Our crews survey sewers from manhole to manhole and hire out the same service to water companies. We need a tethered, remote-controlled pipe inspection crawler that drives a camera along the pipe.

1. It drives in round pipes of 450 to 1,500 mm bore. In pipes of 600 to 800 mm the operator can put the lens on the centre line. It stays there, level, if power fails.
2. The camera looks square-on at a joint all round the wall, with a 60° picture free of the machine itself. The operator also sees astern when reversing.
3. It works 120 m from the manhole, pulls its whole tether up a slope of 1 in 10, and reaches 25 m/min on the level. It turns on the spot in flat-floored chambers.
4. It runs from our present reels: 70 V DC, 330 W at the crawler, 2.5 ohm loop resistance. The tether is 8 mm thick, weighs 0.1 kg/m, and has power cores, one data pair and an aramid strength member.
5. It is sealed to IP68 at 10 m of water (1 bar), and drives through flow 80 mm deep.
6. It weighs no more than 30 kg and is no longer than 850 mm with the tether plugged in. It is lowered on a rope, with jerks of 500 N.
7. When dead, it is hauled out by its tether with up to 1,500 N. If the raised camera catches on something, nothing may break.
8. The camera end can be exchanged on site without opening a sealed space, and a fault in it must not stop the crawler from driving home.
9. We need 200 a year. The maker is a machine shop that cuts metal from solid. No moulds or dies can be made for this job, and one fitter builds each crawler with hand tools.

## Design

**What fits in a 450 mm pipe**

The smallest pipe sets the cross-section. I choose four 200 × 72 mm pneumatic tyres on a 264 mm track, 336 mm over all. They stand on their outer shoulders, about 164 mm from the middle. In a pipe of radius R the centre is then √(R² − 164²) + 6 mm above the tyres' lowest line: 160 mm at 450 bore, 257 at 600 and 371 at 800. The lens must therefore travel from below 257 to above 371 mm. Folded, the machine is 275 mm high. At 450 bore the wall above the head's corners lies at 160 + √(225² − 75.5²) = 372 mm, which leaves 97 mm overhead.

Pulling comes next. The tether weighs 12 kg; at a friction of 0.5 and 1 in 10 it drags with 118 × 0.6 = 71 N. The crawler, at about 26 kg, adds 26 N for the slope and 13 N of rolling resistance, so I need 110 N. Turning on the spot at a friction of 0.6 takes 0.6 × 255 N × 0.144 m = 22 N m.

**Two motors for four wheels**

A motor at each wheel would lose that wheel's share of torque whenever it hangs over a joint. I use one motor a side and couple both axles. The 42 mm planetary motor is 131 mm long without its shaft, and the hull is 120 mm wide inside, so it can't lie across. Both motors lie lengthwise on one bulkhead and turn the front axles through 20:40 bevel gears. That gives 4.8 × 2 = 9.6 N m, about 9 after losses, or 2 × 9 / 0.1 = 180 N of thrust. Against the turn, 180 N at half the track gives 24 N m rated, and the 14 N m peak gives 37.

A chain to the rear axle would stretch and need a tensioner in a sealed room. Seven 32-tooth gears of module 1.5 do the job instead: six steps of 48 mm make the 288 mm wheelbase, and five idlers keep both axles turning the same way. Gears and pins are 42CrMo4, turned, hobbed where toothed, and hardened.

**Raising the lens without tipping it**

A single arm would tip the head by as much as it swings, and the pan axis would leave the pipe's direction. A parallelogram keeps the head level. Links of 272 mm swinging from 1.5° to 56.5° raise the lens from 217 to 437 mm.

A screw actuator between the links would have its sliding rod in the sewage. I keep the drive inside the upper housing, so only a rotating shaft passes the seals. A head of some 4 kg on 272 mm asks 11 N m, about 13 with the links. The motor gives 3 N m; through a 40:1 worm at about 38 % efficiency that is 45 N m. The worm's lead angle of 4.8° holds the lift without power as long as friction stays above about 0.08.

A coil spring between the upper links takes part of the weight. It is 170 mm long free and 140 folded, at 18.6 N/mm, so it pushes with about 560 N. I want its help below the weight throughout, so that the worm stays on one flank. That isn't sure yet: with the links at 35° it gives 358 N × 27.4 mm = 9.8 N m against about 10.7. Head and links must be weighed before release, and a softer spring chosen if they are lighter than I reckon.

With the upper links off, spring and weight would swing the head down on a hand. A 4 mm stainless lock pin through the strut's tube and rod then fixes the strut's length. Its holes meet at 50° of lift, 5° below the top, so that the operator can inch past the place both ways. There the spring pushes with 18.6 × (170 − 159.5) = 195 N, and 4 kg some 100 mm ahead of the lower pin add 39 × 100 / 48 = 82 N. Together that is about 280 N, or 11 MPa in the pin. The coils stand about 8 mm apart, but opposite each gap lies a coil. The tube's hole is therefore blind, and the pin goes in from above. The holes are drawn; the pin itself isn't in the model yet.

If the raised head catches during a haul, the worm can't yield. The worm wheel therefore sits in a friction clutch that slips at 55 N m. With the lift fully up, the head folds at 55 / (0.272 × sin 56.5°) = 242 N. Nearly folded, the links lie along the pull and carry it in tension: 1,500 N on one upper link alone is 20 MPa at its eye. Two switches find the lift's position again after a slip. Each 9 mm square end of the lift shaft sees about 185 MPa if both lower links share the slip torque. The shaft is hardened 420 stainless, as are the axles.

**Pan, tilt and a clear side view**

Stops on the pan would force the operator to unwind, so a slip ring makes it endless. A 0.05 N m motor through a 40:1 worm gives about 0.8 N m at 60°/s. Tilt runs ±110° through a 2:1 belt: 0.3 N m becomes about 0.55, at 45°/s.

The tilt axis lies 29 mm ahead of the protective cheeks. Looking sideways, the 60° cone has spread to (75.5 − 41) × tan 30° + 8 = 28 mm at the cheek's outer face, so it just clears. A second camera between two lamps looks astern through a window in the upper housing.

**Keeping the sewage out**

With no moulds or dies, the housings are 6061-T6, milled from solid and anodised. I split the body at 148 mm above the floor, so that cutters reach both halves from their open sides; pocket corners get a 9 mm radius. The hull's 3 mm floor spans at most 120 mm. At 1 bar that is 0.5 × 0.1 × 120² / 3² = 80 MPa.

Each axle has two pressure lip seals back to back and a V-ring against grit. Lift, pan and tilt have double-lip seals. Covers close on cord seals. Hull and head are separate rooms, each filled with nitrogen to 0.5 bar.

Links, brackets, deck block and bail are 304 stainless. The upper links are laser-cut, the cranked lower ones milled, and the bail is bent from 6.35 × 19.05 mm flat bar. With 500 N at mid-span its crossbar sees 500 × 98.6 / 4 / 128 = 96 MPa.

The tether's aramid is potted in a tapered ferrule that seats in the plug body. At 1,500 N the potting shears at 1,500 / (π × 12.5 × 8) = 4.8 MPa. The coupling sleeve turns on the plug body, so nothing twists the cores.

**Power and leads**

At 330 W, (70 + √(70² − 4 × 2.5 × 330)) / 2 = 55 V arrive. The bought converter works down to 36 V and makes 24 V for the drives. The head has its own fused 12 V supply, and resistors part its branch of the data bus, so a crushed lead leaves the drives working. Its lead runs outside, from the bow to the carrier's underside, with a sealed plug at each end. Motors, bearings, seals, bevel gears, lift wheel, cameras, lamps and slip ring are also bought.

**Building and service**

The fitter puts axles and idlers into the hull from the sides, closes the side covers and slides on the seal cartridges. Motors drop in on their bulkhead, then converter and boards. The upper housing is built upside down on the bench with the lift drive, plugged in while it hangs above the hull, and lowered. Head, links and wheels follow. The strut's rod is pressed in with its cross hole square to the eye. The strut is pinned with the lift raised, where the spring pushes with only about 140 N; then, at 50° of lift, the spring is turned until a gap stands over the lock pin's hole. To exchange a head, the lift is brought to 50° and the reel switched off, the lead is unplugged, the strut is locked with the pin from the tool box, two set screws and an end cap are taken out, the front pin of the upper links is pushed out so that they swing clear, and eight M5 screws free the two brackets.

**Against the needs**

1. Bore: met from 450 mm. The lens reaches the centre from about 535 to 920 mm; at 450 it sits 57 mm above it, and in larger pipes below it. Lighting at 1,500 mm is to be tested. The lift stays level by its geometry; holding under vibration is to be tested.
2. Views: missed in part. Beside the cheeks there is 1 mm to spare, which a tilt error of 1° uses up; unless the tilt proves truer than that, the cheeks' tips must be shortened. But the head swings back as it rises, so with the lens above about 330 mm, in pipes over about 720 mm, bow and front tyres enter the edge of a picture taken downward. For that view the operator has to lower the lift. A head further forward would clear it but take load off the rear wheels, so I ask the buyer: is a downward view from below the centre line enough in these pipes?
3. Speed: met, 51 rpm × π × 0.2 = 32 m/min. Pull: 180 N against 110, but the tyres need a friction of (71 + 26) / 255 = 0.38 for it; grip on slime is to be tested, and if it is less, tread or ballast must change. Turning: met at a friction of 0.6, with 37 N m at peak torque against 22.
4. Reel: met at 330 W, where 55 V arrive. Left free, the wheel motors at peak torque would bring the draw to an estimated 425 W for a short time, 95 W more than the reels are given for. A shunt on the power board therefore measures the tether's current, and the drive board holds the wheel motors back so that the whole draw stays within 330 W. Of their 2 × 7 A × 24 V = 336 W at peak torque about 240 W are left, or 70 % duty, so peak torque is there only for slow driving. Whether the limit acts fast enough for the reels is to be tested.
5. Sealing: to be tested at 1 bar. In 80 mm of water hull and tyres lose at most 5 kg of load, so driving there is met on paper. Deeper water is a weak spot: at 200 mm I estimate only about 1 kg left on the rear wheels at worst, despite a thick stern floor and steel ballast. There it pulls little and must be reversed gently.
6. Mass: budgeted at 22.5 kg, but the pieces add up to nearly 26; under 30 either way, to be weighed. Length: met, 767 mm. Bail: met, at 96 MPa against a yield of about 205 for 304. It hangs about 20° nose down, because the pivot lies behind the centre of mass, and is then over 720 mm long in plan. A 600 mm manhole frame needs a second line to tip it further. The tether must be that line: it pulls at the stern, and its anchor is sized for 1,500 N. Below the frame it must be slackened, so that the front wheels land before the camera; how it bears the bend at the plug is to be tested.
7. Haul and snag: sized as above only in part, to be tested. The potting's strength, the cranked lower links, and the way from the camera through tilt bearings, fork and spindle have yet to be worked out for 1,500 N.
8. Exchange: no sealed space is opened, but a pin, its cap and ten screws come out, and the head must be held while the last screws are undone; to be tested on site. The lock pin keeps it from swinging down on a hand, and must be in before the upper links are freed. To put their front pin back, the head has to be pushed up by the lock pin's play, with some 85 N under the cheeks' tips. The lock pin comes out last, before the reel is switched on again. Driving home with a dead head: provided for by the separate supply, to be tested.
9. Tooling: met; nothing needs a mould or die of its own. The machine hours for 200 a year are not costed. Whether one fitter manages all the press fits with hand tools isn't shown, and is to be tried on the first crawler.

design.py (build123d, millimetres) builds the pieces and their assembly, and ends with product, the parts list, where each made piece names the folder of its shop programs. Its other words: bodies: what moves as one, the first standing still; joins: how the copies of a body hold; joints: a tree, each at 0 in the pose drawn; stops: copies that meet at the end of a range; loops: pins that close a linkage; couples: gears, screws, belts and cables; rolls: how it runs on the floor; springs: their two ends; cables: drawn only; order: each copy with the way it comes from, and how far; show: about six seconds of the product at work; along: threaded on before the wire is fixed; yearly: how many are made in a year; spec: the ratings, loads, sizes and flows of such a product; drives: what moves each axis; tools: tool points with their payload. Part 1 of 5:

FILE: design.py
"""Tethered four-wheel sewer inspection crawler with a parallelogram lift and a pan-and-tilt camera."""

import math
from contextlib import contextmanager

from build123d import *


# Threads and seals
PITCH = {2: 0.4, 2.5: 0.45, 3: 0.5, 4: 0.7, 5: 0.8, 6: 1, 8: 1.25}  # ISO 261 coarse
CLEAR = {2: 2.4, 3: 3.4, 4: 4.5, 5: 5.5, 8: 9}  # ISO 273 medium
SEAT = {2: 4.3, 3: 6, 4: 8, 5: 9.5}  # counterbores for ISO 4762 heads
GROOVE = {1: (1.3, 0.75), 1.5: (2.1, 1.1), 2: (2.7, 1.5)}  # cord: width and depth of its groove
LEAD_IN, GLASS_PLAY = 0.5, 0.1  # glass, ground to 0.05, floats on its seal
PRESS, LIGHT_PRESS, K5 = 0.02, 0.01, 0.007  # interference of bearings and dowels, of small thin rings, and of the worm's journals
OVERSIZE = 0.04  # bushes and lip seals are sold so much over their H7 seats, at least
BEARING = {  # bore, outside, width, inner ring
    "683": (3, 7, 3, 4.3), "688": (8, 16, 5, 10.6), "6002": (15, 32, 9, 20.4), "6801": (12, 21, 5, 14.9), "6901": (12, 24, 6, 15.8), "6904": (20, 37, 9, 25.2),
    "7000": (10, 26, 8, 15), "7001": (12, 28, 8, 17),  # angular contact
}
MAGNET = (6, 3)
WASHER, SMALL_WASHER, SLIDE_WASHER, LOCK_WASHER = (8.4, 16, 1.6), (4.3, 9, 0.8), (3.2, 7, 0.5), (8.7, 16.6, 2)  # ISO 7089 M8, M4 and M3; wedge-lock pair M8
CIRCLIP = {15: (14.3, 1, 3.6, 2.2, 1.7, 3.3), 20: (19, 1.2, 4, 2.6, 2, 3.6)}  # DIN 471: groove, thickness, lugs, back, holes, gap
UNDERCUT_D = 40  # the T-slot cutter that hollows bow and camera behind their seal faces
CENTRE = (3, 2.6)  # 60 degree centre hole: diameter and depth
KEYWAY = {4: (2.5, 1.8), 5: (3, 2.3)}  # DIN 6885: depth in the shaft and in the hub

# Wheels
TYRE_D, TYRE_W, TREAD_BLOCKS, TREAD_DEPTH = 200, 72, 40, 4
WHEELBASE, TRACK = 288, 264
AXLE_Z = TYRE_D / 2
BEAD_D, RIM_W, RIM_FLANGE_D, RIM_WALL = 100, 50, 116, 2.5  # 4 inch bead seat
RIM_PCD, RIM_SCREWS, RIM_HUB_D, RIM_WEB, RIM_PILOT = 54, 5, 30, (6, 4), 1.5
RIM_WINDOWS, VALVE_ANGLE = (66, 20), -60  # circle and size of the holes in the webs

# Hull, from its underside below the rear axle
HULL_W, HULL_H, HULL_REAR, AXLE_H = 146, 91, -58, 43
BOW_START, BOW_TIP, BOW_W = 346, 392, 70
HULL_Z = AXLE_Z - AXLE_H
LAND, FLOOR, LEDGE_H, POCKET_R = 13, 3, 71, 9
SEAL_INSET = 10
GEAR_FLOOR, GEAR_ROOM = 63, (368, 54, 11)
RIB_X, RIB_L, PIN_RIB_X, PIN_RIB_L, LEDGE_X, LEDGE_Y = 52, 42, 58, 10, 47, (226, 246)
PAD_Y, PAD_H, STERN_END = 19, 13, 62  # the stern's floor stays thick, to cool the converter and to load the rear wheels
BALLAST, BALLAST_Y, BALLAST_SCREW_X, BALLAST_SEAT = (102, 40, 15), -23, 14, 10
BOW_HOLLOW, BOW_HOLLOW_H = [(40, 347), (23, 367), (-23, 367), (-40, 347)], 79  # corners of the cutter's path
CLIP_AT, CLIP_PAD, CLIP = (-10, 319), (26, 14), (6, 10, 1.2, 11, 16)  # head cable's P-clip: bore, width, band, to its screw, to its end
EDGE, REAR_EDGE = 5, 4  # screws from the edge of their cover; the rear ones come out past the window frame
FLANGE_SCREWS = [
    *[(s * (HULL_W / 2 - EDGE), -18 + 82 * k) for s in (-1, 1) for k in range(5)],
    *[(x, HULL_REAR + REAR_EDGE) for x in (-53, 0, 53)],
    *[(s * 25, BOW_TIP - EDGE) for s in (-1, 1)],
]
SOCKET_AT, LAMP_AT = (-31, 38), (35, 49)
LEAD_PORT, LEAD_SOCKET, LEAD_HEADER, LEAD_ELBOW = 16, (10, 13), (12, 6, 6), (32, 28)  # M12 connectors of the head lead: thread in the wall, socket in and out, its keyed header, angled plug

# Side covers, from the rear axle
COVER_T, COVER_H, COVER_SINK = 12, 86, 2.5
COVER_SCREWS = [*[(y, s * 35) for s in (-1, 1) for y in (-46, *range(30, 311, 56))], (HULL_REAR + EDGE, 0), (BOW_START - 8, 0)]

# Wheel drive
GEAR_M, GEAR_Z, GEAR_W, BACKLASH = 1.5, 32, 8, 0.08  # backlash in modules
GEAR_STEP = GEAR_M * GEAR_Z
IDLERS = [GEAR_STEP * k for k in range(1, round(WHEELBASE / GEAR_STEP))]
GEAR_X, GEAR_HUB_L = GEAR_FLOOR + 1, 12
IDLER_BUSH, IDLER_PLAY, IDLER_SPIGOT, IDLER_JOURNAL = (8, 12, 10), 0.05, 7, 15  # the bush's bore is H7 once it is pressed in
AXLE_D, AXLE_COLLAR = 15, (76, 80)
INNER_BEARING_X = GEAR_FLOOR - BEARING["6002"][2]
AXLE_END = TRACK / 2 + RIM_PILOT
GEAR_KEY_X, WHEEL_KEY_X = 70, 114
CARTRIDGE_X = HULL_W / 2 + COVER_T
CARTRIDGE_SPIGOT, CARTRIDGE_FLANGE, CARTRIDGE_PCD, CARTRIDGE_T, CARTRIDGE_L = 40, 58, 49, 7, 21
CARTRIDGE_RING, BOSS_RING = 3.45, 2.55  # from a flange to the O-ring on its spigot
CARTRIDGE_BARREL, V_RING = 41, (38, 6)  # the V-ring's lip runs on the barrel's end: its diameter and fitted width
BEVEL_TEETH, BEVEL_FACE, BEVEL_BACK = (20, 40), 10, (42, 27)  # pinion, gear; apex to the back of the hub
MOTOR_X, MOTOR_Y = 24, 240
BEVEL_X, BEVEL_KEY_X, BEVEL_SCREWS = MOTOR_X + 12, 44, (37, 22.5)
BULKHEAD_WEB, BULKHEAD_EAR, EAR_X, EAR_SCREW_Y, EAR_DOWEL_Y = 5, 8, 52.5, 238.5, 231
GUSSET_FOOT, GUSSET_GAP = 8, 0.5  # the bulkhead's gussets: lower end above the motors' axes, and room round a gearbox
PULL_DOWEL = (5, 16, 3, 6)  # DIN 7979: diameter, length, and the thread that draws it out
BRIDGE_L, BRIDGE_STEM, BRIDGE_ARMS, BRIDGE_SCREWS = 30, (14, 30), (66.4, 22, 6.5), [(0, -11), (0, 11)]
# diameter, gearbox, can, encoder, boss, boss height, shaft, shaft length, flat, bolt circle, holes, thread, thread depth
# drive and lift motors have the faces of 42 and 36 mm planetary gear motors; they and the tilt motor are ordered with long shafts
DRIVE_MOTOR = (42, 50, 67, 14, 25, 2.5, 8, 34, 28, 32, 4, 4, 8)
LIFT_MOTOR = (36, 39.5, 57, 14, 22, 2.5, 8, 25, 20, 28, 4, 3, 7)
PAN_MOTOR = (16, 15, 17, 4, 7, 1, 3, 12, 9, 13, 2, 2, 4)
TILT_MOTOR = (16, 26, 17, 4, 7, 1, 3, 17, 12, 13, 2, 2, 4)

# Upper housing, from its joint face
JOINT_Z = HULL_Z + HULL_H
FLANGE_T, FLANGE_CHAMFER, FLANGE_SINK = 8, 6, 4
HOUSE_W, HOUSE_H, HOUSE_REAR, HOUSE_FRONT, DECK_CHAMFER, BROW = 114, 73, -45, 322, 7, 32
HOUSE_WALL, REAR_WALL, LIFT_WALL, LIFT_PAD_L = 3, 10, 13, 34
HOUSE_STEPS, VAULT_W = (70, 63, 52, 40), 100  # the room narrows under the chamfers and the brow
DECK_PAD, DECK_PAD_R = (44, 44, 6), 10
DECK_Z = JOINT_Z + HOUSE_H
WINDOW_H, FRAME_SIZE, WINDOW, GLASS = 37.5, (102, 57, 5), (76, 26), (84, 34, 3)
FRAME_SCREWS = [(s * x, t * 23) for x in (20, 45) for s in (-1, 1) for t in (-1, 1)]
REAR_LAMP_X, REAR_LAMP_D, REAR_CAMERA_D = 25, 16, 18
REAR_CAMERA_L, REAR_LAMP_L, MODULE_FLANGE, MODULE_SEAT = 25, 18, 2.3, 3
REST_Y, REST, REST_SQUEEZE = 377, (15, 8, 6), 0.3  # rubber buffer under the folded lift: diameter, height, stud
BOW_SOCKET_AT, FILL_AT = (30, 350), (-20, 336)  # on top of the bow, behind the tyres' front and between the lower links
BOW_CLIP_AT, BOW_CLIP_PAD = (-38, 356), (12, 24, FLANGE_T + 4)  # the head lead's outer P-clip
BOW_POCKETS = [(44, 32, -4, 363), (28, 57, 4, 350.5)]  # width, length and middle of the lightening under the bow's lid

# Lift
LIFT_Y, LIFT_H, LINK_L, LINK_RISE, LINK_ANGLE, LIFT_RANGE = 112, 29, 272, 66, 1.5, 55
LIFT_Z = JOINT_Z + LIFT_H
LINK_H, LINK_T, LOWER_T = 24, 6.35, 12
UPPER_X, LOWER_X, LOWER_FRONT_X, CRANK = 18.1, 66, 49, (190, 248)
CLAMP_L, CLAMP_H, CLAMP_SCREW, SLIT = 19, 14, 13.5, 1.6
PIN_D, BUSH_D, PIN_PLAY, END_PLAY = 10, 12, 0.04, 0.2
BUSH_BORE = 10.08  # acetal, which hardly swells; pressed in it closes to 10.03
PIN_FLAT, PIN_FLAT_SPAN = 4.5, (11, 16.5)  # seats for the upper pins' set screws: from the axis, and from the middle
CAP_D, CAP_T = 22, 6
BOSS_D, BOSS_T, BOSS_PCD, BOSS_SPIGOT = 38, 8.5, 30.5, 5
LIFT_SHAFT_D, LIFT_HUB_D, LIFT_SQUARE, SQUARE_PILOT = 12, 15, 9, 9.3
LIFT_BEARING_X = HOUSE_W / 2 - BOSS_SPIGOT - BEARING["6901"][2]
WHEEL_TEETH, WORM_Q, LIFT_M, PAN_M = 40, 12, 1.5, 1  # single-start worms, pitch diameter in modules
LEAD_ANGLE = math.degrees(math.asin(1 / WORM_Q))
LIFT_CENTRES, PAN_CENTRES = (m * (WHEEL_TEETH / math.cos(math.radians(LEAD_ANGLE)) + WORM_Q) / 2 for m in (LIFT_M, PAN_M))
CRADLE_L, CRADLE_W, CRADLE_TOP, CRADLE_LOW, CRADLE_WING, WING_T, PLATE_T = 92, 44, 22, -16, 70, 6, 7
POST_X, POST_Y, FLAG_X = 27, 39, 28
PLATE_SCREWS = [(s * 18, z) for s in (-1, 1) for z in (-11, 17)]
WORM_SHIM, WORM_HUB, WORM_PASSAGE = (20, 28, 0.2), (20, 26, 36.5), 26.5
WORM_BEARINGS = (-42, CRADLE_L / 2 - BEARING["7001"][2] - WORM_SHIM[2])  # face to face
WORM_SCREW, WHEEL_W, LIFT_KEY, LIFT_COLLAR = 32, 12, 63, (20, 4)
CRADLE_DOWELS, CRADLE_RELIEF = [(s * 18.5, -POST_Y) for s in (-1, 1)], (22, 3)
# Overload clutch: 10.4 kN on two greased faces at a radius of 21.5 hold about 55 N m, to which the nut is set on the bench
CLUTCH_D, CLUTCH_FLANGE, CLUTCH_PLATE, CLUTCH_JOURNAL, CLUTCH_SPACER, CLUTCH_FLATS = 54, 5, 4, 30, 24, 22
DISC_SPRING, CLUTCH_NUT = (25.4, 50, 3, 3.4), (25, 38, 9)  # DIN 2093 A 50, pressed down from 4.1; lock nut KMK 5
FLAG_HUB, FLAG_TIP, FLAG_NOSE, FLAG_T = 12.5, 16, 8, 8  # radii and widths
CLUTCH_END, COLLAR_X = FLAG_X - FLAG_T / 2, FLAG_X + FLAG_T / 2  # flag, clutch hub and flag stand between the shaft's collar and its circlip
CLUTCH_THREAD = (-CLUTCH_END, -12.5)
KEY_ANGLE = 90 - LINK_ANGLE - LIFT_RANGE / 2  # from the links; the key stands upright at half lift
FLAG_ANGLE = 180 - LIFT_RANGE / 2 - math.degrees(math.asin(FLAG_NOSE / 2 / FLAG_TIP))  # from the key to a flag's nose
TIE_Y, TIE_ANGLE, TIE, LIFT_LEAD_D = 255, 20, (3.6, 1.2), 3  # the lift motor's lead is tied to its can
POST_FOOT = LIFT_H - LIFT_CENTRES + CRADLE_TOP

# Deck block, from the deck under the upper pivot
BLOCK_W, BLOCK_H, BLOCK_Y, BLOCK_SLOT = 34, 32, (-48, 24), (23, -7)
DECK_PLATE_W, DECK_PLATE_T, DECK_PLATE_Y = 76, 8, (-50, 57)
POST_SPAN, POST_H, POST_L = (29, 45), 23, 30
PIVOT_H = LIFT_Z + LINK_RISE - DECK_Z
DECK_SCREWS = [(s * x, y) for s in (-1, 1) for x, y in ((POST_X, -POST_Y), (21, POST_Y))]
BAIL_AT, BAIL_L, BAIL_BAR, BAIL_R = (45, 10), 257, (6.35, 19.05), 22
BAIL_X = POST_SPAN[1] + 1.1
BAIL_PIN_IN, BAIL_SCREW_X, BAIL_SCREW_HOLE = 13, sum(POST_SPAN) / 2, 4.2  # a screw goes down through each post into its pin
BAIL_DROP, BAIL_RANGE = 0.14, 93  # it lies on the rear edge of the deck

# Assist strut
STRUT_REAR, STRUT_FRONT, STRUT_PIN = (18, 14), (-40, -2), 8  # anchors on deck block and upper bracket
SPRING_D, SPRING_WIRE, SPRING_COILS, SPRING_L, SPRING_FREE = 22, 3.5, 13, 140, 170
STRUT_SEAT, STRUT_GUIDE, STRUT_ROD, STRUT_ROD_IN, STRUT_NOSE = 8, 80, 70, 18, 56
STRUT_PIN_L, PIN_KNURL, ROD_KNURL, KNURL_OVER = 32, 4.5, 12, 0.08
STRUT_LOCK = (50, 10, 12)  # holes for the 4 mm lock pin: the lift at which they meet, from the rod's end, and depth in the tube

# Carrier, from its back face on the pan axis
CARRIER_W, CARRIER_H, CARRIER_L, CHEEK_L, CHEEK_T, BACK_T, PIVOT_BACK = 136, 112, 68, 135, 7.5, 8, 23
CARRIER_ROOM, FRONT_WALL, BACK_SPIGOT = (100, 98, 8.5), 13, 4
CHEEK_NOSE = 34
CHEEK_RIM = CARRIER_H / 2 - EDGE
BACK_SCREWS = [(s * 58, t * 35) for s in (-1, 1) for t in (-1, 1)]
CHEEK_BACK_SCREWS = [(BACK_T / 2, z) for z in (-45, 0, 45)]
CHEEK_SIDE_SCREWS = [(y, t * CHEEK_RIM) for y in (26, 62) for t in (-1, 1)]
CHEEK_SCREWS = CHEEK_BACK_SCREWS + CHEEK_SIDE_SCREWS
CHEEK_SINK = 1.5
PURGE_PORTS = [(s * 24, 17) for s in (-1, 1)]
HEAD_SOCKET_AT, HEAD_FILL_AT = (-28, 26), (42, -14)  # underneath, and in the front wall
GUARD_Y, GUARD_L, GUARD_W, GUARD_FOOT, GUARD_SCREW_X = 62, 12, 16, (38, 5.5), 15
SIDE_POCKETS = [(41, 92, 42.5), (51, 56, 37.5), (24, 106, 44)]  # length, height and middle of the lightening behind each cheek
WALL_POCKETS, POCKET_DEPTH = [(52, 26, 0, 36), (28, 18, -36, 10), (28, 18, 36, 10)], 9  # width, height and middle of the lightening in the front wall
BACK_POCKETS = [(92, 32, 0, 0), (40, 90, 0, 0), (58, 45, 0, -22.5), (14, 45, -39, 22.5), (14, 45, 39, 22.5)]  # and in the back plate
HEAD_LAMPS = [(s * 41, t * 39) for s in (-1, 1) for t in (-1, 1)]
BRACKET_T, BRACKET_PITCH, UPPER_SCREW_X, LOWER_SCREW_X, LOCK_X, LOWER_PIN_D = 6, 22, 26, 35, 12, 14
UPPER_BLOCK, UPPER_SLOT, LOWER_BLOCK = (34, 47, 31), (17, 29, 11), (44, 34, 24)
UPPER_HOLLOW, LOWER_HOLLOW = (27, 24, 15), (38, 18, 13)  # lightening in the brackets' seats
DECK_LOCK_X, UPPER_LOCK_X = (BLOCK_W + BLOCK_SLOT[0]) / 4, (UPPER_BLOCK[0] + UPPER_SLOT[0]) / 4  # set screws of the upper pins

# Pan and tilt, along the pan axis from the carrier's back
PAN_BOSS, PAN_NOSE, PAN_BEARINGS, PAN_SEAL = (42, 43), (50, 82), (43, 65), (22, 40, 7)
PAN_WHEEL_Y, SPINDLE_END, SPINDLE_BORE, PAN_HOME_R, TILT_HOME_R = 31, 28, 13, 14.5, 20
PAN_SKEW, PAN_FACE, PAN_WEB, PAN_LUG, PAN_CHEEK, PAN_SET = 13.5, 14, 3, (-24.5, -19.5), (-7.5, 8, -9.5), 8
PAN_FOOT_T, PAN_FOOT_X, PAN_FOOT_SCREWS, PAN_FOOT_DOWELS = 5, 15.5, [(11.5, 3), (11.5, -13)], [(11.5, 10), (11.5, -20)]
PAN_THREAD, PAN_HUB_D, PAN_JOURNAL, PAN_WASHER, PAN_PILOT = (-7, 5), 8.5, (4, 3.5), (3.2, 9, 0.8), 7.1
WORM_Y = PAN_WHEEL_Y + 4
HEAD_POSTS = [(s * 33, z) for s in (-1, 1) for z in (-5, 25)]
FORK_Y, FORK_L, FORK_GAP, FORK_H, ARM_T, FORK_COVER_T, FORK_COVER_ROOM, FORK_COVER_WALL = 89, 31, 59, 56, 13.5, 6, 12, 2.5
FORK_NOTCH = (37, 21, 9)  # lightening above and below the tilt motor
SPINDLE_FLANGE = (54, 6)
SPINDLE_SCREWS = [(s * 12, t * 19.5) for s in (-1, 1) for t in (-1, 1)]
PULLEY_TEETH, BELT_PITCH, BELT_W, BELT_CENTRES = (20, 40), 2, 6, 59.7  # GT2 belt of 90 teeth
TILT_MOTOR_Y = FORK_Y + FORK_L / 2
TILT_Y = TILT_MOTOR_Y + BELT_CENTRES  # 29 ahead of the cheeks, which leaves a field of 60 degrees free to the side
TILT_SEAL, TRUNNION_D, SLEEVE_SEAT, TILT_BEARING_Z, ARM_MOTOR_SEAT, ARM_RIM = (15, 24, 7), 12, 12.1, 7.5, 8, 23.5
ARM_ROOM = (6 - BELT_CENTRES, 0, 32)  # end centres and width of the room in the covers
ARM_POCKET, ARM_POCKET_X, BOARD_FLOOR, LEAD_WAY = (33, 26), -31.5, 7, 16
SLIDE_L, SLIDE_W, SLIDE_T, SLIDE_TRAVEL, SLIDE_BOSS, SLIDE_SCREWS = 35, 18, 3, 1, (9, 25, 5), (30.5, 38)  # the tilt motor's slide, from the motor's axis
TILT_BRIDGE_W, TILT_BRIDGE_H, TILT_BRIDGE_SEAT, TILT_BRIDGE_SCREWS = 11, 11.8, 7.5, (13.5, 20.5)
ARM_LONG_SCREWS = [(-BELT_CENTRES + s * 9.5, t * ARM_RIM) for s in (-1, 1) for t in (-1, 1)]
ARM_SHORT_SCREWS = [*[(y, t * ARM_RIM) for y in (-25, 0) for t in (-1, 1)], (ARM_RIM, 0)]
DRUM_D, DRUM_W, TILT_RANGE = 86, 58, 110
DRUM_BORE, SNOUT, CAMERA_CAP, CAMERA_CAP_PCD, CAP_SPIGOT, CAP_WALL = 64, 42, (80, 6), 71.5, 5, 4
RING_ROOM, LENS_HOLE, BAFFLE_D, LASER_X, RING_SCREW_Z, BEZEL_PCD, BEZEL_T, FRONT_GLASS = (36, 5), 18, 20, 15.6, 14.4, 50, 5, (44, 3)
ZOOM_FOOT, PULLEY_X, PULLEY_W, TRUNNION_FLAT = 24, FORK_GAP / 2 + ARM_T + 0.3, 7.6, 5.2
ZOOM_BODY, ZOOM_H, ZOOM_W, ZOOM_LENS, ZOOM_SLIDE = (-16, 23), 34, 30, (16, SNOUT - 1), 10.5  # the lens ends 1 behind the glass, and is slid forward into its hole
DRUM_HOLLOW = (19.5, 10, 28)  # radius and front of the cutter's path, and the width that it hollows

# Tether plug, from the hull's rear face
COLLAR_D, COLLAR_L, SLEEVE_D, SLEEVE_L, SLEEVE_RIM, CONE_L, CONE_TIP, CONE_LIP, TETHER_D = 56, 26, 48, 28, (54, 2), 37, 22, 3, 8
COLLAR_THREAD, SLEEVE_THREAD, CONE_THREAD, FINE = 36, 42, 24, 1.5
SLEEVE_IN, GLAND_L, BUSH_OD, BUSH_L = 11, 13, 16, 12
PANEL, INSERT_D, INSERT_FLAT, INSERT_SEAT = (-1, 3), 20, 9.3, (16.5, 23)  # the wall that carries the M20 x 1 socket, and the plug insert's keyed seat
INSERT_FLANGE, PLUG_NUT, NUT_THREAD, LEAD_ROOM, POTTING_CUP = (24.8, 2), (20.6, 26, 6), (6.1, 12.8), 18.4, (12.5, 8)  # the ring nut is M26 x 1
NOSE_D, NOSE_RING, SHANK_D, WEDGE = 36, 6.5, 30, (17.5, 13.5, 14)  # the plug body, and the taper that grips the aramid

# Boards: outline and holes
STACK_HOLES = [(s * 29, t * 35) for s in (-1, 1) for t in (-1, 1)]
STACK_BOARD, BOARD_T, STACK_POSTS = (96, 82), 1.6, (30, 20, 20)
CONVERTER_HOLES = [(s * 24.5, t * 14) for s in (-1, 1) for t in (-1, 1)]
HEAD_BOARD, HEAD_BOARD_AT, HEAD_POST_L, SLIP_RING_PCD = (88, 60), 14, 30, 18
RING_BOARD, RING_WIRES, RING_WIRE_PITCH, LEAD_PITCH = (35, BAFFLE_D + 0.4), (5.7, 12.7), 2.9, 2
FORK_BOARD, FORK_BOARD_HOLES = (32, 25), [(12.5, -9), (12.5, 9)]
CAMERA_BOARD, CAMERA_BOARD_X = (34, 28), 3
CAMERA_BOARD_HOLES = [(CAMERA_BOARD_X, s * 10.5) for s in (-1, 1)]
GAP_PAD_AT, GAP_PAD, GAP_SQUEEZE = (27, 15), (18, 28, 3), 0.3  # the soft pads under the wheel motors' transistors and diodes, from the drive board's middle
HEAT_X, HEAT_Y, HEAT_Z, HEAT_SCREW = (36, 50, 59.5), (4, 19, 48), (5, 10), (56, 11.5)  # heat bridge: table and feet; rear edge, arms and table; arms
SOCKETS = {  # middles of the keyed sockets on the boards
    "Power board": {"tether": (-41, -14), "converter": (-41, 14), "head": (0, 35), "logic": (42, 16), "modem": (42, -12)},
    "Drive board": {"supply": (41, -22), "logic": (42, -5.5), "left motor": (-41, 15), "right motor": (41, 15), "lift motor": (0, 35), "left switch": (-18, 35), "right switch": (18, 35), "left lamp": (-17, -35), "right lamp": (17, -35), "pressure lamp": (0, -35), "camera": (-9, -27)},
    "Head board": {"head": (-18, -11), "pan motor": (18, -11), "slip ring": (0, 15), "left low lamp": (-39, 10), "right low lamp": (39, 10), "left high lamp": (-39, 36), "right high lamp": (39, 36)},
    "Fork board": {"slip ring": (-12, 0), "tilt motor": (-4, 0), "camera": (4, 0)},
    "Camera board": {"lead": (0, 0), "zoom block": (-10.5, 0), "lamp ring": (16.5, -8), "left laser": (16.5, 0), "right laser": (16.5, 8)},
}

# Worked out from the links and the standoffs
LINK_END = (LINK_L * math.cos(math.radians(LINK_ANGLE)), LINK_L * math.sin(math.radians(LINK_ANGLE)))
HEAD_Y, HEAD_Z = LIFT_Y + LINK_END[0] + PIVOT_BACK, LIFT_Z + LINK_END[1] + LINK_RISE / 2
STRUT_FROM = Vector(0, LIFT_Y + STRUT_REAR[0], DECK_Z + STRUT_REAR[1])
STRUT_TO = Vector(0, HEAD_Y + STRUT_FRONT[0], HEAD_Z + LINK_RISE / 2 + STRUT_FRONT[1])
STRUT_L = (STRUT_TO - STRUT_FROM).length
LOCK_ANGLE = math.radians(LINK_ANGLE + STRUT_LOCK[0])
STRUT_LOCK_L = (STRUT_TO + Vector(0, LINK_L * math.cos(LOCK_ANGLE) - LINK_END[0], LINK_L * math.sin(LOCK_ANGLE) - LINK_END[1]) - STRUT_FROM).length
REST_PAD_H = HEAD_Z - LINK_RISE / 2 - LOWER_BLOCK[2] / 2 - REST[1] + REST_SQUEEZE - JOINT_Z
STACK = [HULL_Z + PAD_H + sum(STACK_POSTS[:k + 1]) + k * BOARD_T for k in range(len(STACK_POSTS))]  # undersides of the boards
HEAT_H = STACK[-1] - GAP_PAD[2] + GAP_SQUEEZE - HULL_Z - LEDGE_H

TOP, BOTTOM = (Align.CENTER, Align.CENTER, Align.MAX), (Align.CENTER, Align.CENTER, Align.MIN)
RIGHT, LEFT, FORE, AFT, UP, DOWN = (1, 0, 0), (-1, 0, 0), (0, 1, 0), (0, -1, 0), (0, 0, 1), (0, 0, -1)
SIDES = (-1, 1)


# ---------------------------------------------------------------- features


def facing(way, *points, x_dir=None):
    """Places at the points, each with its z axis along way."""
    x_dir = x_dir or (UP if way[2] == 0 else RIGHT)
    return [Plane(origin=point, x_dir=x_dir, z_dir=way).location for point in points]


def around(diameter, count, start=0):
    return [(diameter / 2 * math.cos(a), diameter / 2 * math.sin(a)) for a in (math.radians(start + 360 * k / count) for k in range(count))]


def radial(r, z):
    return facing(RIGHT, (r, 0, z))[0]


def drill(places, d, depth):
    with Locations(*places):
        Cylinder(d / 2, depth, align=TOP, mode=Mode.SUBTRACT)


def tap(places, d, depth):
    """Blind tapped holes, drilled two pitches deeper than the thread."""
    drill(places, d, depth)
    drill(places, round(d - PITCH[d] + 0.001, 1), depth + 2 * PITCH[d])


def counterbore(places, d, sink, depth):
    drill(places, SEAT[d], sink)
    drill(places, CLEAR[d], depth)


def seat(places, d, depth, lead_in=LEAD_IN):
    """Bores with a lead-in chamfer."""
    drill(places, d, depth)
    with Locations(*places):
        Cone(d / 2, d / 2 + lead_in, lead_in, align=TOP, mode=Mode.SUBTRACT)


def port(places, d, depth):
    """Threaded holes through a wall, with a recess for the O-ring under the fitting's flange."""
    drill(places, d, depth)
    drill(places, port_recess(d), GROOVE[1][1])


def port_recess(d):
    return d + 2 * GROOVE[1][0]


def half_section(*corners):
    """The section of a turned piece about z; a corner is (diameter, z) or (diameter, z, chamfer)."""
    points = []
    for k, corner in enumerate(corners):
        here = Vector(corner[0] / 2, corner[1])
        beside = [Vector(d / 2, z) for d, z, *_ in (corners[k - 1], corners[(k + 1) % len(corners)])]
        points += [here + (other - here).normalized() * corner[2] for other in beside] if len(corner) > 2 else [here]
    with BuildSketch(Plane.XZ) as section:
        Polygon(*points, align=None)
    return section.sketch


def keyway(place, width, length):
    """A closed keyway in a shaft; place lies on the shaft's crown, with x along the shaft."""
    with BuildSketch(place) as slot:
        SlotOverall(length, width)
    return extrude(slot.sketch, amount=-KEYWAY[width][0], mode=Mode.SUBTRACT)


def hub_keyway(bore, width):
    with Locations((bore / 2 + KEYWAY[width][1], 0, 0)):
        Box(bore / 2, width, 200, align=(Align.MAX, Align.CENTER, Align.CENTER), mode=Mode.SUBTRACT)


def outline(shape, *sizes, at=(0, 0), turn=0):
    with BuildSketch() as sketch:
        with Locations(Pos(*at) * Rot(Z=turn)):
            shape(*sizes)
    return sketch.sketch


def seal_groove(line, place, cord, gap=0):
    """A groove along the rim of the sketch line, sunk into the face at place; what closes it stands off by gap."""
    width, depth = GROOVE[cord]
    with BuildSketch(place) as band:
        add(Face(line.wire().offset_2d(width / 2)))
        add(Face(line.wire().offset_2d(-width / 2)), mode=Mode.SUBTRACT)
    extrude(band.sketch, amount=depth - gap, dir=-Plane(place).z_dir, mode=Mode.SUBTRACT)


def involute_wheel(module, teeth, helix=0):
    """The section of a 20 degree involute gear, with a tooth on +x."""
    stretch = 1 / math.cos(math.radians(helix))
    pressure = math.atan(math.tan(math.radians(20)) * stretch)
    pitch = module * teeth * stretch / 2
    base, tip, root = pitch * math.cos(pressure), pitch + module, pitch - 1.25 * module

    def flank(r, tooth, side):
        roll = math.acos(min(base / r, 1))
        half = math.pi / 2 / teeth - BACKLASH * module / 2 / pitch + math.tan(pressure) - pressure - math.tan(roll) + roll
        a = 2 * math.pi * tooth / teeth + side * half
        return (r * math.cos(a), r * math.sin(a))

    with BuildSketch() as section:
        with BuildLine():
            for k in range(teeth):
                ThreePointArc(flank(root, k, -1), flank(pitch, k, -1), flank(tip, k, -1))
                RadiusArc(flank(tip, k, -1), flank(tip, k, 1), -tip)
                ThreePointArc(flank(tip, k, 1), flank(pitch, k, 1), flank(root, k, 1))
                Line(flank(root, k, 1), flank(root, k + 1, -1))
        make_face()
    return section.sketch


def worm_wheel_rim(module, width):
    """Right-hand helical teeth about z = 0."""
    twist = math.degrees(width * math.sin(math.radians(LEAD_ANGLE)) / (module * WHEEL_TEETH / 2))
    start = Pos(Z=-width / 2) * Rot(Z=-twist / 2) * involute_wheel(module, WHEEL_TEETH, LEAD_ANGLE).face()
    return Solid.extrude_linear_with_rotation(start, (0, 0, -width / 2), (0, 0, width), twist)


def worm_form(module):
    """Lead, root radius and width at the root of a worm's groove."""
    lead = math.pi * module / math.cos(math.radians(LEAD_ANGLE))
    return lead, module * (WORM_Q / 2 - 1.25), round(lead / 2 - 2.5 * module * math.tan(math.radians(20)) + BACKLASH * module, 2)


def throated_rim(module, width):
    """A worm wheel about z = 0 whose teeth wrap round the worm, with a tooth on +x. Each gap is what the worm sweeps out as both turn."""
    lead, worm, slope = worm_form(module)[0], module * WORM_Q / 2, math.tan(math.radians(20))
    pitch = WHEEL_TEETH * lead / 2 / math.pi
    throat, outer, centres = worm - module, pitch + 1.5 * module, pitch + worm

    def flank(z, depth, side):
        """depth: from the worm's axis toward the wheel's."""
        r = math.hypot(z, depth)
        along = side * (lead / 4 + BACKLASH * module / 2 - (r - worm) * slope) + lead / 2 / math.pi * math.atan2(z, depth)
        touch = (depth - worm) / (side * slope * depth / r + lead / 2 / math.pi * z / r ** 2)
        return Vector(centres - depth, touch, z).rotate(Axis.Z, math.degrees((along - touch) / pitch))

    def gap(z):
        tip, crest, root = (math.sqrt(r ** 2 - z ** 2) for r in (throat, worm + module, worm + 1.25 * module))
        tip = max(tip, centres - outer) - 0.1
        left, right = ([flank(z, tip + (crest - tip) * k / 4, side) for k in range(5)] for side in SIDES)
        floor = [(centres - root, p.Y, z) for p in (left[-1], right[-1])]
        return Wire([Edge.make_spline(left), *Wire.make_polygon([left[-1], *floor, right[-1]], close=False).edges(), Edge.make_spline(right[::-1]), Edge.make_line(right[0], left[0])])

    with BuildPart() as rim:
        Cylinder(outer, width)
        Torus(centres, throat, mode=Mode.SUBTRACT)
        cutter = Solid.make_loft([gap(k * (width + 0.2) / 6) for k in range(-3, 4)])
        add([Rot(Z=(k + 0.5) * 360 / WHEEL_TEETH) * cutter for k in range(WHEEL_TEETH)], mode=Mode.SUBTRACT)
    return rim.part


def cut_worm(module, start, end):
    """A right-hand thread whose groove passes +x at z = 0."""
    lead, root, floor = worm_form(module)
    over = 2.5 * module
    mouth = floor + 2 * over * math.tan(math.radians(20))
    with BuildSketch(Plane.XZ) as groove:
        Polygon((root, -floor / 2), (root + over, -mouth / 2), (root + over, mouth / 2), (root, floor / 2), align=None)
    turn = sweep(groove.sketch, Edge.make_helix(lead, lead, root), is_frenet=True, mode=Mode.PRIVATE)
    for k in range(math.floor(start / lead) - 1, math.ceil(end / lead) + 1):
        add(Pos(Z=k * lead) * turn, mode=Mode.SUBTRACT)


def hull_outline(inset=0, radius=0):
    with BuildSketch() as plan:
        corners = [(HULL_W / 2, HULL_REAR), (HULL_W / 2, BOW_START), (BOW_W / 2, BOW_TIP)]
        Polygon(*corners, *[(-x, y) for x, y in reversed(corners)], align=None)
        if inset:
            offset(amount=-inset, kind=Kind.INTERSECTION)
            fillet(plan.vertices(), radius)
    return plan.sketch


def bay(width, y0, y1, radius=POCKET_R):
    with Locations((0, (y0 + y1) / 2)):
        RectangleRounded(width, y1 - y0, radius)


def pockets(sizes, radius):
    """Each is (width, height, x, y)."""
    with BuildSketch() as sketch:
        for width, height, *middle in sizes:
            with Locations(tuple(middle)):
                RectangleRounded(width, height, radius)
    return sketch.sketch


def keyed_hole(d, flat):
    """A round hole with a flat at +x."""
    with BuildSketch() as hole:
        Circle(d / 2)
        with Locations((flat, 0)):
            Rectangle(d, d, align=(Align.MIN, Align.CENTER), mode=Mode.SUBTRACT)
    return hole.sketch


def cheek_outline(inset=0):
    top, centre = CARRIER_H / 2, CHEEK_L - CHEEK_NOSE
    touch = math.atan2(top, CARRIER_L - centre) - math.acos(CHEEK_NOSE / math.hypot(top, CARRIER_L - centre))
    x, y = centre + CHEEK_NOSE * math.cos(touch), CHEEK_NOSE * math.sin(touch)
    with BuildSketch() as side:
        with BuildLine():
            Polyline((x, y), (CARRIER_L, top), (0, top), (0, -top), (CARRIER_L, -top), (x, -y))
            ThreePointArc((x, -y), (CHEEK_L, 0), (x, y))
        make_face()
        if inset:
            offset(amount=-inset, kind=Kind.INTERSECTION)
    return side.sketch


def arm_outline():
    with BuildSketch() as side:
        Rectangle(TILT_Y - FORK_Y, FORK_H, align=(Align.MAX, Align.CENTER))
        Circle(FORK_H / 2)
    return side.sketch


def belt_room(more=0):
    return outline(SlotCenterToCenter, ARM_ROOM[1] - ARM_ROOM[0], ARM_ROOM[2] + 2 * more, at=((ARM_ROOM[0] + ARM_ROOM[1]) / 2, 0))


SEAL_LINE = {  # centre lines of the cord seals
    "hull": lambda: hull_outline(SEAL_INSET, POCKET_R + LAND - SEAL_INSET),
    "side": lambda: outline(RectangleRounded, GEAR_ROOM[0] + 6, GEAR_ROOM[1] + 6, GEAR_ROOM[2] + 3, at=(WHEELBASE / 2, 0)),
    "window": lambda: outline(SlotOverall, GLASS[0] - 4.5, GLASS[1] - 4.5),
    "carrier": lambda: outline(RectangleRounded, CARRIER_ROOM[0] + 5, CARRIER_ROOM[1] + 5, CARRIER_ROOM[2] + 2.5),
    "fork": lambda: outline(SlotOverall, 37, 25, turn=90),
    "arm": lambda: belt_room(2.5),
    "lens": lambda: outline(Circle, FRONT_GLASS[0] / 2 - 1.5),
}
CORD_SEALS = {"Hull seal": ("hull", 2), "Side seal": ("side", 2), "Window seal": ("window", 2), "Carrier seal": ("carrier", 1.5), "Fork seal": ("fork", 1.5), "Arm seal": ("arm", 1.5), "Lens seal": ("lens", 2)}


# ---------------------------------------------------------------- body


def bow_room(start):
    room = hull_outline(LAND, POCKET_R)
    with BuildSketch() as bow:
        add(room)
        with Locations((0, start)):
            Rectangle(HULL_W, BOW_TIP, align=(Align.CENTER, Align.MIN), mode=Mode.INTERSECT)
        fillet(bow.vertices().group_by(Axis.Y)[0], POCKET_R)
    return bow.sketch


def hull_bays(start):
    """Ribs stay for bearings and pins, ledges for bulkhead and heat bridge"""
    ends = [HULL_REAR + LAND, -RIB_L / 2, RIB_L / 2, *[y + s * PIN_RIB_L / 2 for y in IDLERS[:-1] for s in SIDES], *LEDGE_Y, WHEELBASE - RIB_L / 2]
    bow = bow_room(WHEELBASE + RIB_L / 2)
    with BuildSketch() as bays:
        add(bow)
        for y0, y1 in zip(ends[::2], ends[1::2]):
            if y1 > start:
                bay(HULL_W - 2 * LAND, max(y0, start), y1)
        bay(2 * PIN_RIB_X, max(RIB_L / 2, start), LEDGE_Y[0])
        bay(2 * RIB_X, start, LEDGE_Y[0])
        bay(2 * RIB_X, LEDGE_Y[1], BOW_START)
        bay(2 * LEDGE_X, STERN_END, BOW_START)
    return bays.sketch


def make_hull():
    with BuildPart() as hull:
        extrude(hull_outline(), amount=HULL_H)
        extrude(Pos(Z=LEDGE_H) * hull_outline(LAND, POCKET_R), amount=HULL_H, mode=Mode.SUBTRACT)
        for floor, start in ((PAD_H, HULL_REAR + LAND), (FLOOR, STERN_END)):
            extrude(Pos(Z=floor) * hull_bays(start), amount=HULL_H, mode=Mode.SUBTRACT)
        with BuildSketch(Plane.XY.offset(FLOOR)):  # lightening behind the bow's seal face
            Polygon(*BOW_HOLLOW, align=None)
            offset(amount=UNDERCUT_D / 2)
        extrude(amount=BOW_HOLLOW_H - FLOOR, mode=Mode.SUBTRACT)
        extrude(outline(RectangleRounded, *CLIP_PAD, 5, at=(CLIP_AT[0] + CLIP[3] / 2, CLIP_AT[1])), amount=PAD_H)
        tap(facing(UP, (CLIP_AT[0] + CLIP[3], CLIP_AT[1], PAD_H)), 4, 8)
        seal_groove(SEAL_LINE["hull"](), Pos(Z=HULL_H), 2)
        tap(facing(UP, *[(x, y, HULL_H) for x, y in FLANGE_SCREWS]), 4, 7.5)
        tap(facing(UP, *[(x, PAD_Y + y, PAD_H) for x, y in STACK_HOLES + CONVERTER_HOLES]), 3, 7)
        tap(facing(UP, *[(s * BALLAST_SCREW_X, BALLAST_Y, PAD_H) for s in SIDES], *[(s * HEAT_SCREW[0], HEAT_SCREW[1], LEDGE_H) for s in SIDES]), 4, 7.5)
        tap(facing(UP, *[(s * EAR_X, EAR_SCREW_Y, LEDGE_H) for s in SIDES]), 5, 9.5)
        drill(facing(UP, *[(s * EAR_X, EAR_DOWEL_Y, LEDGE_H) for s in SIDES]), PULL_DOWEL[0] - PRESS, 8.5)
        for s in SIDES:
            out = (s, 0, 0)
            with BuildSketch(Plane.YZ.offset(s * GEAR_FLOOR)):  # gear room
                with Locations((WHEELBASE / 2, AXLE_H)):
                    RectangleRounded(*GEAR_ROOM)
            extrude(amount=s * LAND, mode=Mode.SUBTRACT)
            axles = facing(out, *[(s * GEAR_FLOOR, y, AXLE_H) for y in (0, WHEELBASE)])
            seat(axles, BEARING["6002"][1] - PRESS, BEARING["6002"][2])
            drill(axles, 25, LAND)
            drill(facing(out, *[(s * GEAR_FLOOR, y, AXLE_H) for y in IDLERS]), IDLER_SPIGOT - PRESS, 8)
            tap(facing(out, *[(s * HULL_W / 2, y, AXLE_H + z) for y, z in COVER_SCREWS]), 4, 8)
        socket = facing(AFT, (SOCKET_AT[0], HULL_REAR, SOCKET_AT[1]))
        drill(socket, COLLAR_THREAD, LAND)
        drill(socket, COLLAR_THREAD + 6, GROOVE[2][1])
        port(facing(AFT, (LAMP_AT[0], HULL_REAR, LAMP_AT[1])), 10, LAND)
    return hull.part


def make_ballast():
    """Behind the rear axle, it keeps the rear wheels down when water buoys the hull"""
    high = BALLAST[2]
    with BuildPart() as ballast:
        extrude(outline(RectangleRounded, *BALLAST[:2], 2), amount=high)
        drill(facing(UP, *[(x, PAD_Y + y - BALLAST_Y, high) for x, y in STACK_HOLES if y < 0]), 10, high)  # for the standoffs and their driver
        counterbore(facing(UP, *[(s * BALLAST_SCREW_X, 0, high) for s in SIDES]), 4, high - BALLAST_SEAT, high)
    return ballast.part


def make_heat_bridge():
    """z up from the hull's ledges, to which it takes the heat of the wheel motors' bridges"""
    (table, inner, outer), (rear, arms, front), (under, top) = HEAT_X, HEAT_Y, HEAT_Z
    with BuildPart() as bridge:
        with BuildSketch(Plane.XY.offset(under)) as plan:
            with Locations((0, rear)):
                Rectangle(2 * outer, arms - rear, align=(Align.CENTER, Align.MIN))
                Rectangle(2 * table, front - rear, align=(Align.CENTER, Align.MIN))
            fillet(plan.vertices().group_by(Axis.Y)[1].filter_by(lambda v: abs(v.X) < inner), 6.5)
        extrude(amount=top - under)
        with Locations((0, rear, top)):
            Box(2 * table, front - rear, HEAT_H - top, align=(Align.CENTER, Align.MIN, Align.MIN))
        with Locations(*[(s * (inner + outer) / 2, rear, 0) for s in SIDES]):
            Box(outer - inner, arms - rear, under, align=(Align.CENTER, Align.MIN, Align.MIN))
        drill(facing(UP, *[(s * HEAT_SCREW[0], HEAT_SCREW[1], top) for s in SIDES]), CLEAR[4], top)
    return bridge.part


def make_side_cover():
    with BuildPart() as cover:
        with Locations(((HULL_REAR + BOW_START) / 2, 0, 0)):
            Box(BOW_START - HULL_REAR, COVER_H, COVER_T, align=BOTTOM)
        chamfer(cover.edges().group_by(Axis.Z)[-1], 2)
        with BuildSketch():  # lightening between the idler pins
            with Locations(*[(y + GEAR_STEP / 2, 0) for y in IDLERS[:-1]]):
                RectangleRounded(GEAR_STEP - 16, GEAR_ROOM[1], 7)
            with Locations(*[(WHEELBASE / 2, s * (GEAR_ROOM[1] / 2 - 9.5)) for s in SIDES]):
                RectangleRounded(WHEELBASE - 54, 19, 7)
            with Locations(((WHEELBASE + GEAR_ROOM[0]) / 2 - 7, 0)):
                RectangleRounded(14, GEAR_ROOM[1] - 8, 6.5)
        extrude(amount=COVER_T - 2.5, mode=Mode.SUBTRACT)
        seal_groove(SEAL_LINE["side"](), Rot(X=180), 2)
        drill(facing(DOWN, *[(y, 0, 0) for y in IDLERS]), 14, END_PLAY)
        seat(facing(DOWN, *[(y, 0, END_PLAY) for y in IDLERS]), IDLER_BUSH[0], 6 - END_PLAY)
        axles = [(0, 0), (WHEELBASE, 0)]
        seat(facing(UP, *[(y, z, COVER_T) for y, z in axles]), CARTRIDGE_SPIGOT, COVER_T, 0.8)
        tap(facing(UP, *[(y + u, v, COVER_T) for y, _ in axles for u, v in around(CARTRIDGE_PCD, 4, 45)]), 4, 6.5)
        counterbore(facing(UP, *[(y, z, COVER_T) for y, z in COVER_SCREWS]), 4, COVER_SINK, COVER_T)
    return cover.part

def make_upper_housing():
    half, ceiling = HOUSE_W / 2, HOUSE_STEPS[0]
    with BuildPart() as house:
        with BuildSketch(Plane.YZ):
            Polygon((HOUSE_REAR, 0), (HOUSE_FRONT, 0), (HOUSE_FRONT, HOUSE_H - BROW), (HOUSE_FRONT - BROW, HOUSE_H), (HOUSE_REAR + DECK_CHAMFER, HOUSE_H), (HOUSE_REAR, HOUSE_H - DECK_CHAMFER), align=None)
        extrude(amount=half, both=True)
        with BuildSketch(Plane.XZ) as across:
            Rectangle(HOUSE_W, HOUSE_H, align=(Align.CENTER, Align.MIN))
            chamfer(across.vertices().group_by(Axis.Y)[-1], DECK_CHAMFER)
        extrude(amount=BOW_TIP, both=True, mode=Mode.INTERSECT)
        with BuildSketch(Plane.XY.offset(HOUSE_H)) as pad:
            with Locations((0, HOUSE_REAR + DECK_CHAMFER)):
                Rectangle(*DECK_PAD[:2], align=(Align.CENTER, Align.MIN))
            fillet(pad.vertices().group_by(Axis.Y)[-1], DECK_PAD_R)
        extrude(amount=DECK_PAD[2], taper=45)
        flange = extrude(hull_outline(), amount=FLANGE_T, mode=Mode.PRIVATE).solid()
        add(flange.chamfer(FLANGE_CHAMFER, None, flange.edges().group_by(Axis.Z)[-1]))
        extrude(outline(Circle, REST[0] / 2, at=(0, REST_Y)), amount=REST_PAD_H)  # pad for the lift's rest
        extrude(outline(RectangleRounded, *BOW_CLIP_PAD[:2], 3, at=(BOW_CLIP_AT[0], BOW_CLIP_AT[1] - CLIP[3] / 2)), amount=BOW_CLIP_PAD[2])
        tap(facing(UP, (0, REST_Y, REST_PAD_H)), 4, REST[2] + 1.5)
        tap(facing(UP, (BOW_CLIP_AT[0], BOW_CLIP_AT[1] - CLIP[3], BOW_CLIP_PAD[2])), 4, 8)
        port(facing(UP, (*BOW_SOCKET_AT, FLANGE_T)), LEAD_PORT, FLANGE_T)
        port(facing(UP, (*FILL_AT, FLANGE_T)), 10, FLANGE_T)
        for high in HOUSE_STEPS:
            inside = VAULT_W if high == ceiling else HOUSE_W - 2 * HOUSE_WALL
            with BuildSketch():  # the walls stay thick round the lift shaft
                bay(inside, HOUSE_REAR + REAR_WALL, LIFT_Y - LIFT_PAD_L / 2)
                bay(inside, LIFT_Y + LIFT_PAD_L / 2, HOUSE_FRONT - HOUSE_WALL - high + HOUSE_STEPS[-1])
                bay(HOUSE_W - 2 * LIFT_WALL, 0, 2 * LIFT_Y)
            extrude(amount=high, mode=Mode.SUBTRACT)
        extrude(pockets(BOW_POCKETS, POCKET_R), amount=FLANGE_T - 3, mode=Mode.SUBTRACT)
        with BuildSketch(Plane.XY.offset(POST_FOOT)):  # posts for the worm cradle
            with Locations(*[(s * (POST_X - 3.5), LIFT_Y + t * POST_Y) for s in SIDES for t in SIDES]):
                SlotCenterToCenter(6, 14)
        extrude(amount=ceiling - POST_FOOT)
        tap(facing(DOWN, *[(s * POST_X, LIFT_Y + t * POST_Y, POST_FOOT) for s in SIDES for t in SIDES]), 5, 11.5)
        drill(facing(DOWN, *[(x, LIFT_Y + y, POST_FOOT) for x, y in CRADLE_DOWELS]), 4 - PRESS, 10.5)
        tap(facing(UP, *[(x, LIFT_Y + y, HOUSE_H) for x, y in DECK_SCREWS]), 5, 9.5)
        counterbore(facing(UP, *[(x, y, FLANGE_T) for x, y in FLANGE_SCREWS]), 4, FLANGE_SINK, FLANGE_T)
        for s in SIDES:
            seat(facing((s, 0, 0), (s * half, LIFT_Y, LIFT_H)), BEARING["6901"][1] - LIGHT_PRESS, LIFT_WALL)
            tap(facing((s, 0, 0), *[(s * half, LIFT_Y + u, LIFT_H + v) for u, v in around(BOSS_PCD, 4, 45)]), 3, 6)
        seal_groove(SEAL_LINE["window"](), Plane.XZ.offset(-HOUSE_REAR).location * Pos(0, WINDOW_H), 2, GLASS_PLAY)
        tap(facing(AFT, *[(x, HOUSE_REAR, WINDOW_H + z) for x, z in FRAME_SCREWS]), 3, 6.5)
        for x, d in ((0, REAR_CAMERA_D), (-REAR_LAMP_X, REAR_LAMP_D), (REAR_LAMP_X, REAR_LAMP_D)):
            drill(facing(AFT, (x, HOUSE_REAR, WINDOW_H)), d, REAR_WALL)
            drill(facing(AFT, (x, HOUSE_REAR, WINDOW_H)), d + 3, MODULE_SEAT)
    return house.part


def make_window_frame():
    thick = FRAME_SIZE[2]
    with BuildPart() as frame:
        Box(*FRAME_SIZE, align=BOTTOM)
        extrude(outline(SlotOverall, *WINDOW), amount=thick, mode=Mode.SUBTRACT)
        chamfer(frame.edges().group_by(Axis.Z)[-1], 1.2)
        extrude(outline(SlotOverall, GLASS[0] + 0.4, GLASS[1] + 0.4), amount=GLASS[2] + GLASS_PLAY, mode=Mode.SUBTRACT)
        counterbore(facing(UP, *[(x, y, thick) for x, y in FRAME_SCREWS]), 3, 2.5, thick)
    return frame.part


# ---------------------------------------------------------------- wheel drive


AXLE_KEYS = [(BEVEL_KEY_X, 12), (GEAR_KEY_X, 10), (WHEEL_KEY_X, 12)]


def axle(inner_end):
    """Along z, which is the distance from the middle of the crawler."""
    with BuildPart() as shaft:
        revolve(half_section((0, inner_end + CENTRE[1]), (CENTRE[0], inner_end), (AXLE_D, inner_end, LEAD_IN), (AXLE_D, AXLE_COLLAR[0]), (20, AXLE_COLLAR[0]), (20, AXLE_COLLAR[1]), (AXLE_D, AXLE_COLLAR[1]), (AXLE_D, AXLE_END, 1), (0, AXLE_END)))
        tap(facing(UP, (0, 0, AXLE_END)), 8, 13.5)
        for z, length in AXLE_KEYS:
            if z > inner_end:
                keyway(facing(RIGHT, (AXLE_D / 2, 0, z))[0], 5, length)
    return shaft.part


def make_front_axle():
    return axle(BEVEL_X)


def make_rear_axle():
    return axle(INNER_BEARING_X - 1)


def make_axle_gear():
    with BuildPart() as gear:
        extrude(involute_wheel(GEAR_M, GEAR_Z), amount=GEAR_W)
        Cylinder(13, GEAR_HUB_L, align=BOTTOM)
        seat(facing(UP, (0, 0, GEAR_HUB_L)), AXLE_D, GEAR_HUB_L)
        hub_keyway(AXLE_D, 5)
    return gear.part


def make_idler_gear():
    with BuildPart() as gear:
        extrude(involute_wheel(GEAR_M, GEAR_Z), amount=GEAR_W)
        seat(facing(UP, (0, 0, GEAR_W)), IDLER_BUSH[1], GEAR_W)
        with BuildSketch(Plane.XY.offset(GEAR_W)):
            Circle(18.3)
            Circle(8.7, mode=Mode.SUBTRACT)
        extrude(amount=-4.5, mode=Mode.SUBTRACT)
        drill(facing(UP, *[(x, y, GEAR_W) for x, y in around(27, 6)]), 8, GEAR_W)
    return gear.part


def make_idler_pin():
    """z outward from the floor of the gear room."""
    journal, root = IDLER_BUSH[0] - IDLER_PLAY, PIN_RIB_X - GEAR_FLOOR
    with BuildPart() as pin:
        revolve(half_section((0, root), (IDLER_SPIGOT, root, LEAD_IN), (IDLER_SPIGOT, 0), (journal, 0), (journal, IDLER_JOURNAL, LEAD_IN), (0, IDLER_JOURNAL)))
    return pin.part


def make_axle_cartridge():
    bearing_end = AXLE_COLLAR[1] + BEARING["6002"][2] - CARTRIDGE_X
    spigot, root = CARTRIDGE_SPIGOT - 0.05, CARTRIDGE_SPIGOT - 2 * GROOVE[1.5][1]
    with BuildPart() as cartridge:
        revolve(half_section(
            (32 - PRESS, -7, LEAD_IN), (spigot, -7, LEAD_IN), (spigot, -4.5), (root, -4.5), (root, -2.4), (spigot, -2.4), (spigot, 0), (CARTRIDGE_FLANGE, 0), (CARTRIDGE_FLANGE, CARTRIDGE_T, 1),
            (CARTRIDGE_BARREL, CARTRIDGE_T), (CARTRIDGE_BARREL, CARTRIDGE_L, LEAD_IN), (26, CARTRIDGE_L, LEAD_IN), (26, bearing_end + 2), (22, bearing_end + 2), (22, bearing_end), (32 - PRESS, bearing_end)))
        drill(facing(UP, *[(x, y, CARTRIDGE_T) for x, y in around(CARTRIDGE_PCD, 4, 45)]), CLEAR[4], CARTRIDGE_T)
    return cartridge.part


def make_motor_bulkhead():
    """x across, y up from the motors' axes, z rearward from the front face."""
    ledge, pcd = LEDGE_H - AXLE_H, DRIVE_MOTOR[9]
    front = MOTOR_Y + BULKHEAD_WEB
    with BuildPart() as bulkhead:
        with BuildSketch():
            with Locations((0, ledge + BULKHEAD_EAR)):
                Rectangle(2 * LEDGE_X - 2, ledge + BULKHEAD_EAR + 21, align=(Align.CENTER, Align.MAX))
        extrude(amount=BULKHEAD_WEB)
        with BuildSketch():  # each ear stands on a gusset round its gearbox, which holds the pinion in mesh
            with Locations((0, ledge)):
                Rectangle(HULL_W - 2 * LAND - 1, BULKHEAD_EAR, align=(Align.CENTER, Align.MIN))
                Rectangle(2 * LEDGE_X - 2, ledge - GUSSET_FOOT, align=(Align.CENTER, Align.MAX))
                Rectangle(2 * MOTOR_X, 2 * ledge, mode=Mode.SUBTRACT)
            with Locations(*[(s * MOTOR_X, 0) for s in SIDES]):
                Circle(DRIVE_MOTOR[0] / 2 + GUSSET_GAP, mode=Mode.SUBTRACT)
        extrude(amount=LEDGE_Y[1] - LEDGE_Y[0])
        drill(facing(DOWN, (0, LIFT_Z - LIFT_CENTRES - AXLE_Z, 0)), LIFT_MOTOR[0] + 5, 30)  # passes the lift motor
        drill(facing(DOWN, (0, 0, 0), *[(x, y, 0) for x, y in BRIDGE_SCREWS]), 4, BULKHEAD_WEB)  # the bridge's dowel and screws
        for s in SIDES:
            seat(facing(UP, (s * MOTOR_X, 0, BULKHEAD_WEB)), DRIVE_MOTOR[4] + 0.1, BULKHEAD_WEB)
            drill(facing(UP, *[(s * MOTOR_X + u, v, BULKHEAD_WEB) for u, v in around(pcd, 4, 45)]), CLEAR[4], BULKHEAD_WEB)
            drill(facing(FORE, (s * EAR_X, ledge + BULKHEAD_EAR, front - EAR_SCREW_Y)), CLEAR[5], BULKHEAD_EAR)
            drill(facing(FORE, (s * EAR_X, ledge + BULKHEAD_EAR, front - EAR_DOWEL_Y)), PULL_DOWEL[0], BULKHEAD_EAR)
    return bulkhead.part


def make_pinion_bridge():
    """z forward from the bulkhead. It carries the tips of both motor shafts, so that the pinions don't hang on the gearboxes."""
    _, outside, width, _ = BEARING["688"]
    with BuildPart() as bridge:
        Box(*BRIDGE_STEM, BRIDGE_L, align=BOTTOM)
        with BuildSketch(Plane.XY.offset(BRIDGE_L)):
            arm = [(size[0] / 2, t * size[1] / 2) for size, t in ((BRIDGE_STEM, -1), (BRIDGE_ARMS, -1), (BRIDGE_ARMS, 1), (BRIDGE_STEM, 1))]
            Polygon(*arm, *[(-x, -y) for x, y in arm], align=None)
        extrude(amount=-BRIDGE_ARMS[2])
        seats = facing(DOWN, *[(s * MOTOR_X, 0, BRIDGE_L - BRIDGE_ARMS[2]) for s in SIDES])
        seat(seats, outside - LIGHT_PRESS, width, 0.3)
        drill(seats, 13, BRIDGE_L)
        drill(facing(DOWN, (0, 0, 0)), 4 - PRESS, 11.5)
        drill(facing(DOWN, *[(x, y, 0) for x, y in BRIDGE_SCREWS]), CLEAR[4], BRIDGE_L)
    return bridge.part


def rim_half(web, bore):
    """From the middle of the tyre outward along z."""
    inside, lip = BEAD_D - 2 * RIM_WALL, RIM_W / 2 + RIM_WALL
    return half_section((bore, 0), (BEAD_D, 0, 1), (BEAD_D, RIM_W / 2), (RIM_FLANGE_D, RIM_W / 2, 0.8), (RIM_FLANGE_D, lip, 0.8), (inside, lip, 1.5), (inside, web), (bore, web))


RIM_HOLES = around(RIM_PCD, RIM_SCREWS, 180 / RIM_SCREWS)


def make_inner_rim():
    with BuildPart() as rim:
        revolve(rim_half(RIM_WEB[0], AXLE_D))
        revolve(half_section((AXLE_D, -RIM_PILOT), (RIM_HUB_D - 0.05, -RIM_PILOT, LEAD_IN), (RIM_HUB_D - 0.05, 0), (RIM_HUB_D, 0), (RIM_HUB_D, RIM_W / 2), (AXLE_D, RIM_W / 2, LEAD_IN)))
        seat(facing(UP, (0, 0, RIM_W / 2)), AXLE_D, RIM_W)
        hub_keyway(AXLE_D, 5)
        drill(facing(DOWN, *[(x, y, 0) for x, y in around(RIM_PCD, RIM_SCREWS, 180 / RIM_SCREWS - VALVE_ANGLE)]), 5, RIM_WEB[0])
        drill(facing(DOWN, *[(x, y, 0) for x, y in around(RIM_WINDOWS[0], RIM_SCREWS, -VALVE_ANGLE)]), RIM_WINDOWS[1], RIM_WEB[0])
    return rim.part


def make_outer_rim():
    with BuildPart() as rim:
        revolve(rim_half(RIM_WEB[1], CLEAR[8]))
        drill(facing(DOWN, (0, 0, 0)), RIM_HUB_D, RIM_PILOT)
        drill(facing(DOWN, *[(x, y, 0) for x, y in RIM_HOLES]), CLEAR[5], RIM_WEB[1])
        drill(facing(DOWN, *[(x, y, 0) for x, y in around(RIM_WINDOWS[0], RIM_SCREWS)]), RIM_WINDOWS[1], RIM_WEB[1])
        extrude(outline(SlotCenterToCenter, 20, 10, at=(46, 0)), amount=13, mode=Mode.SUBTRACT)  # way for the valve
    return rim.part
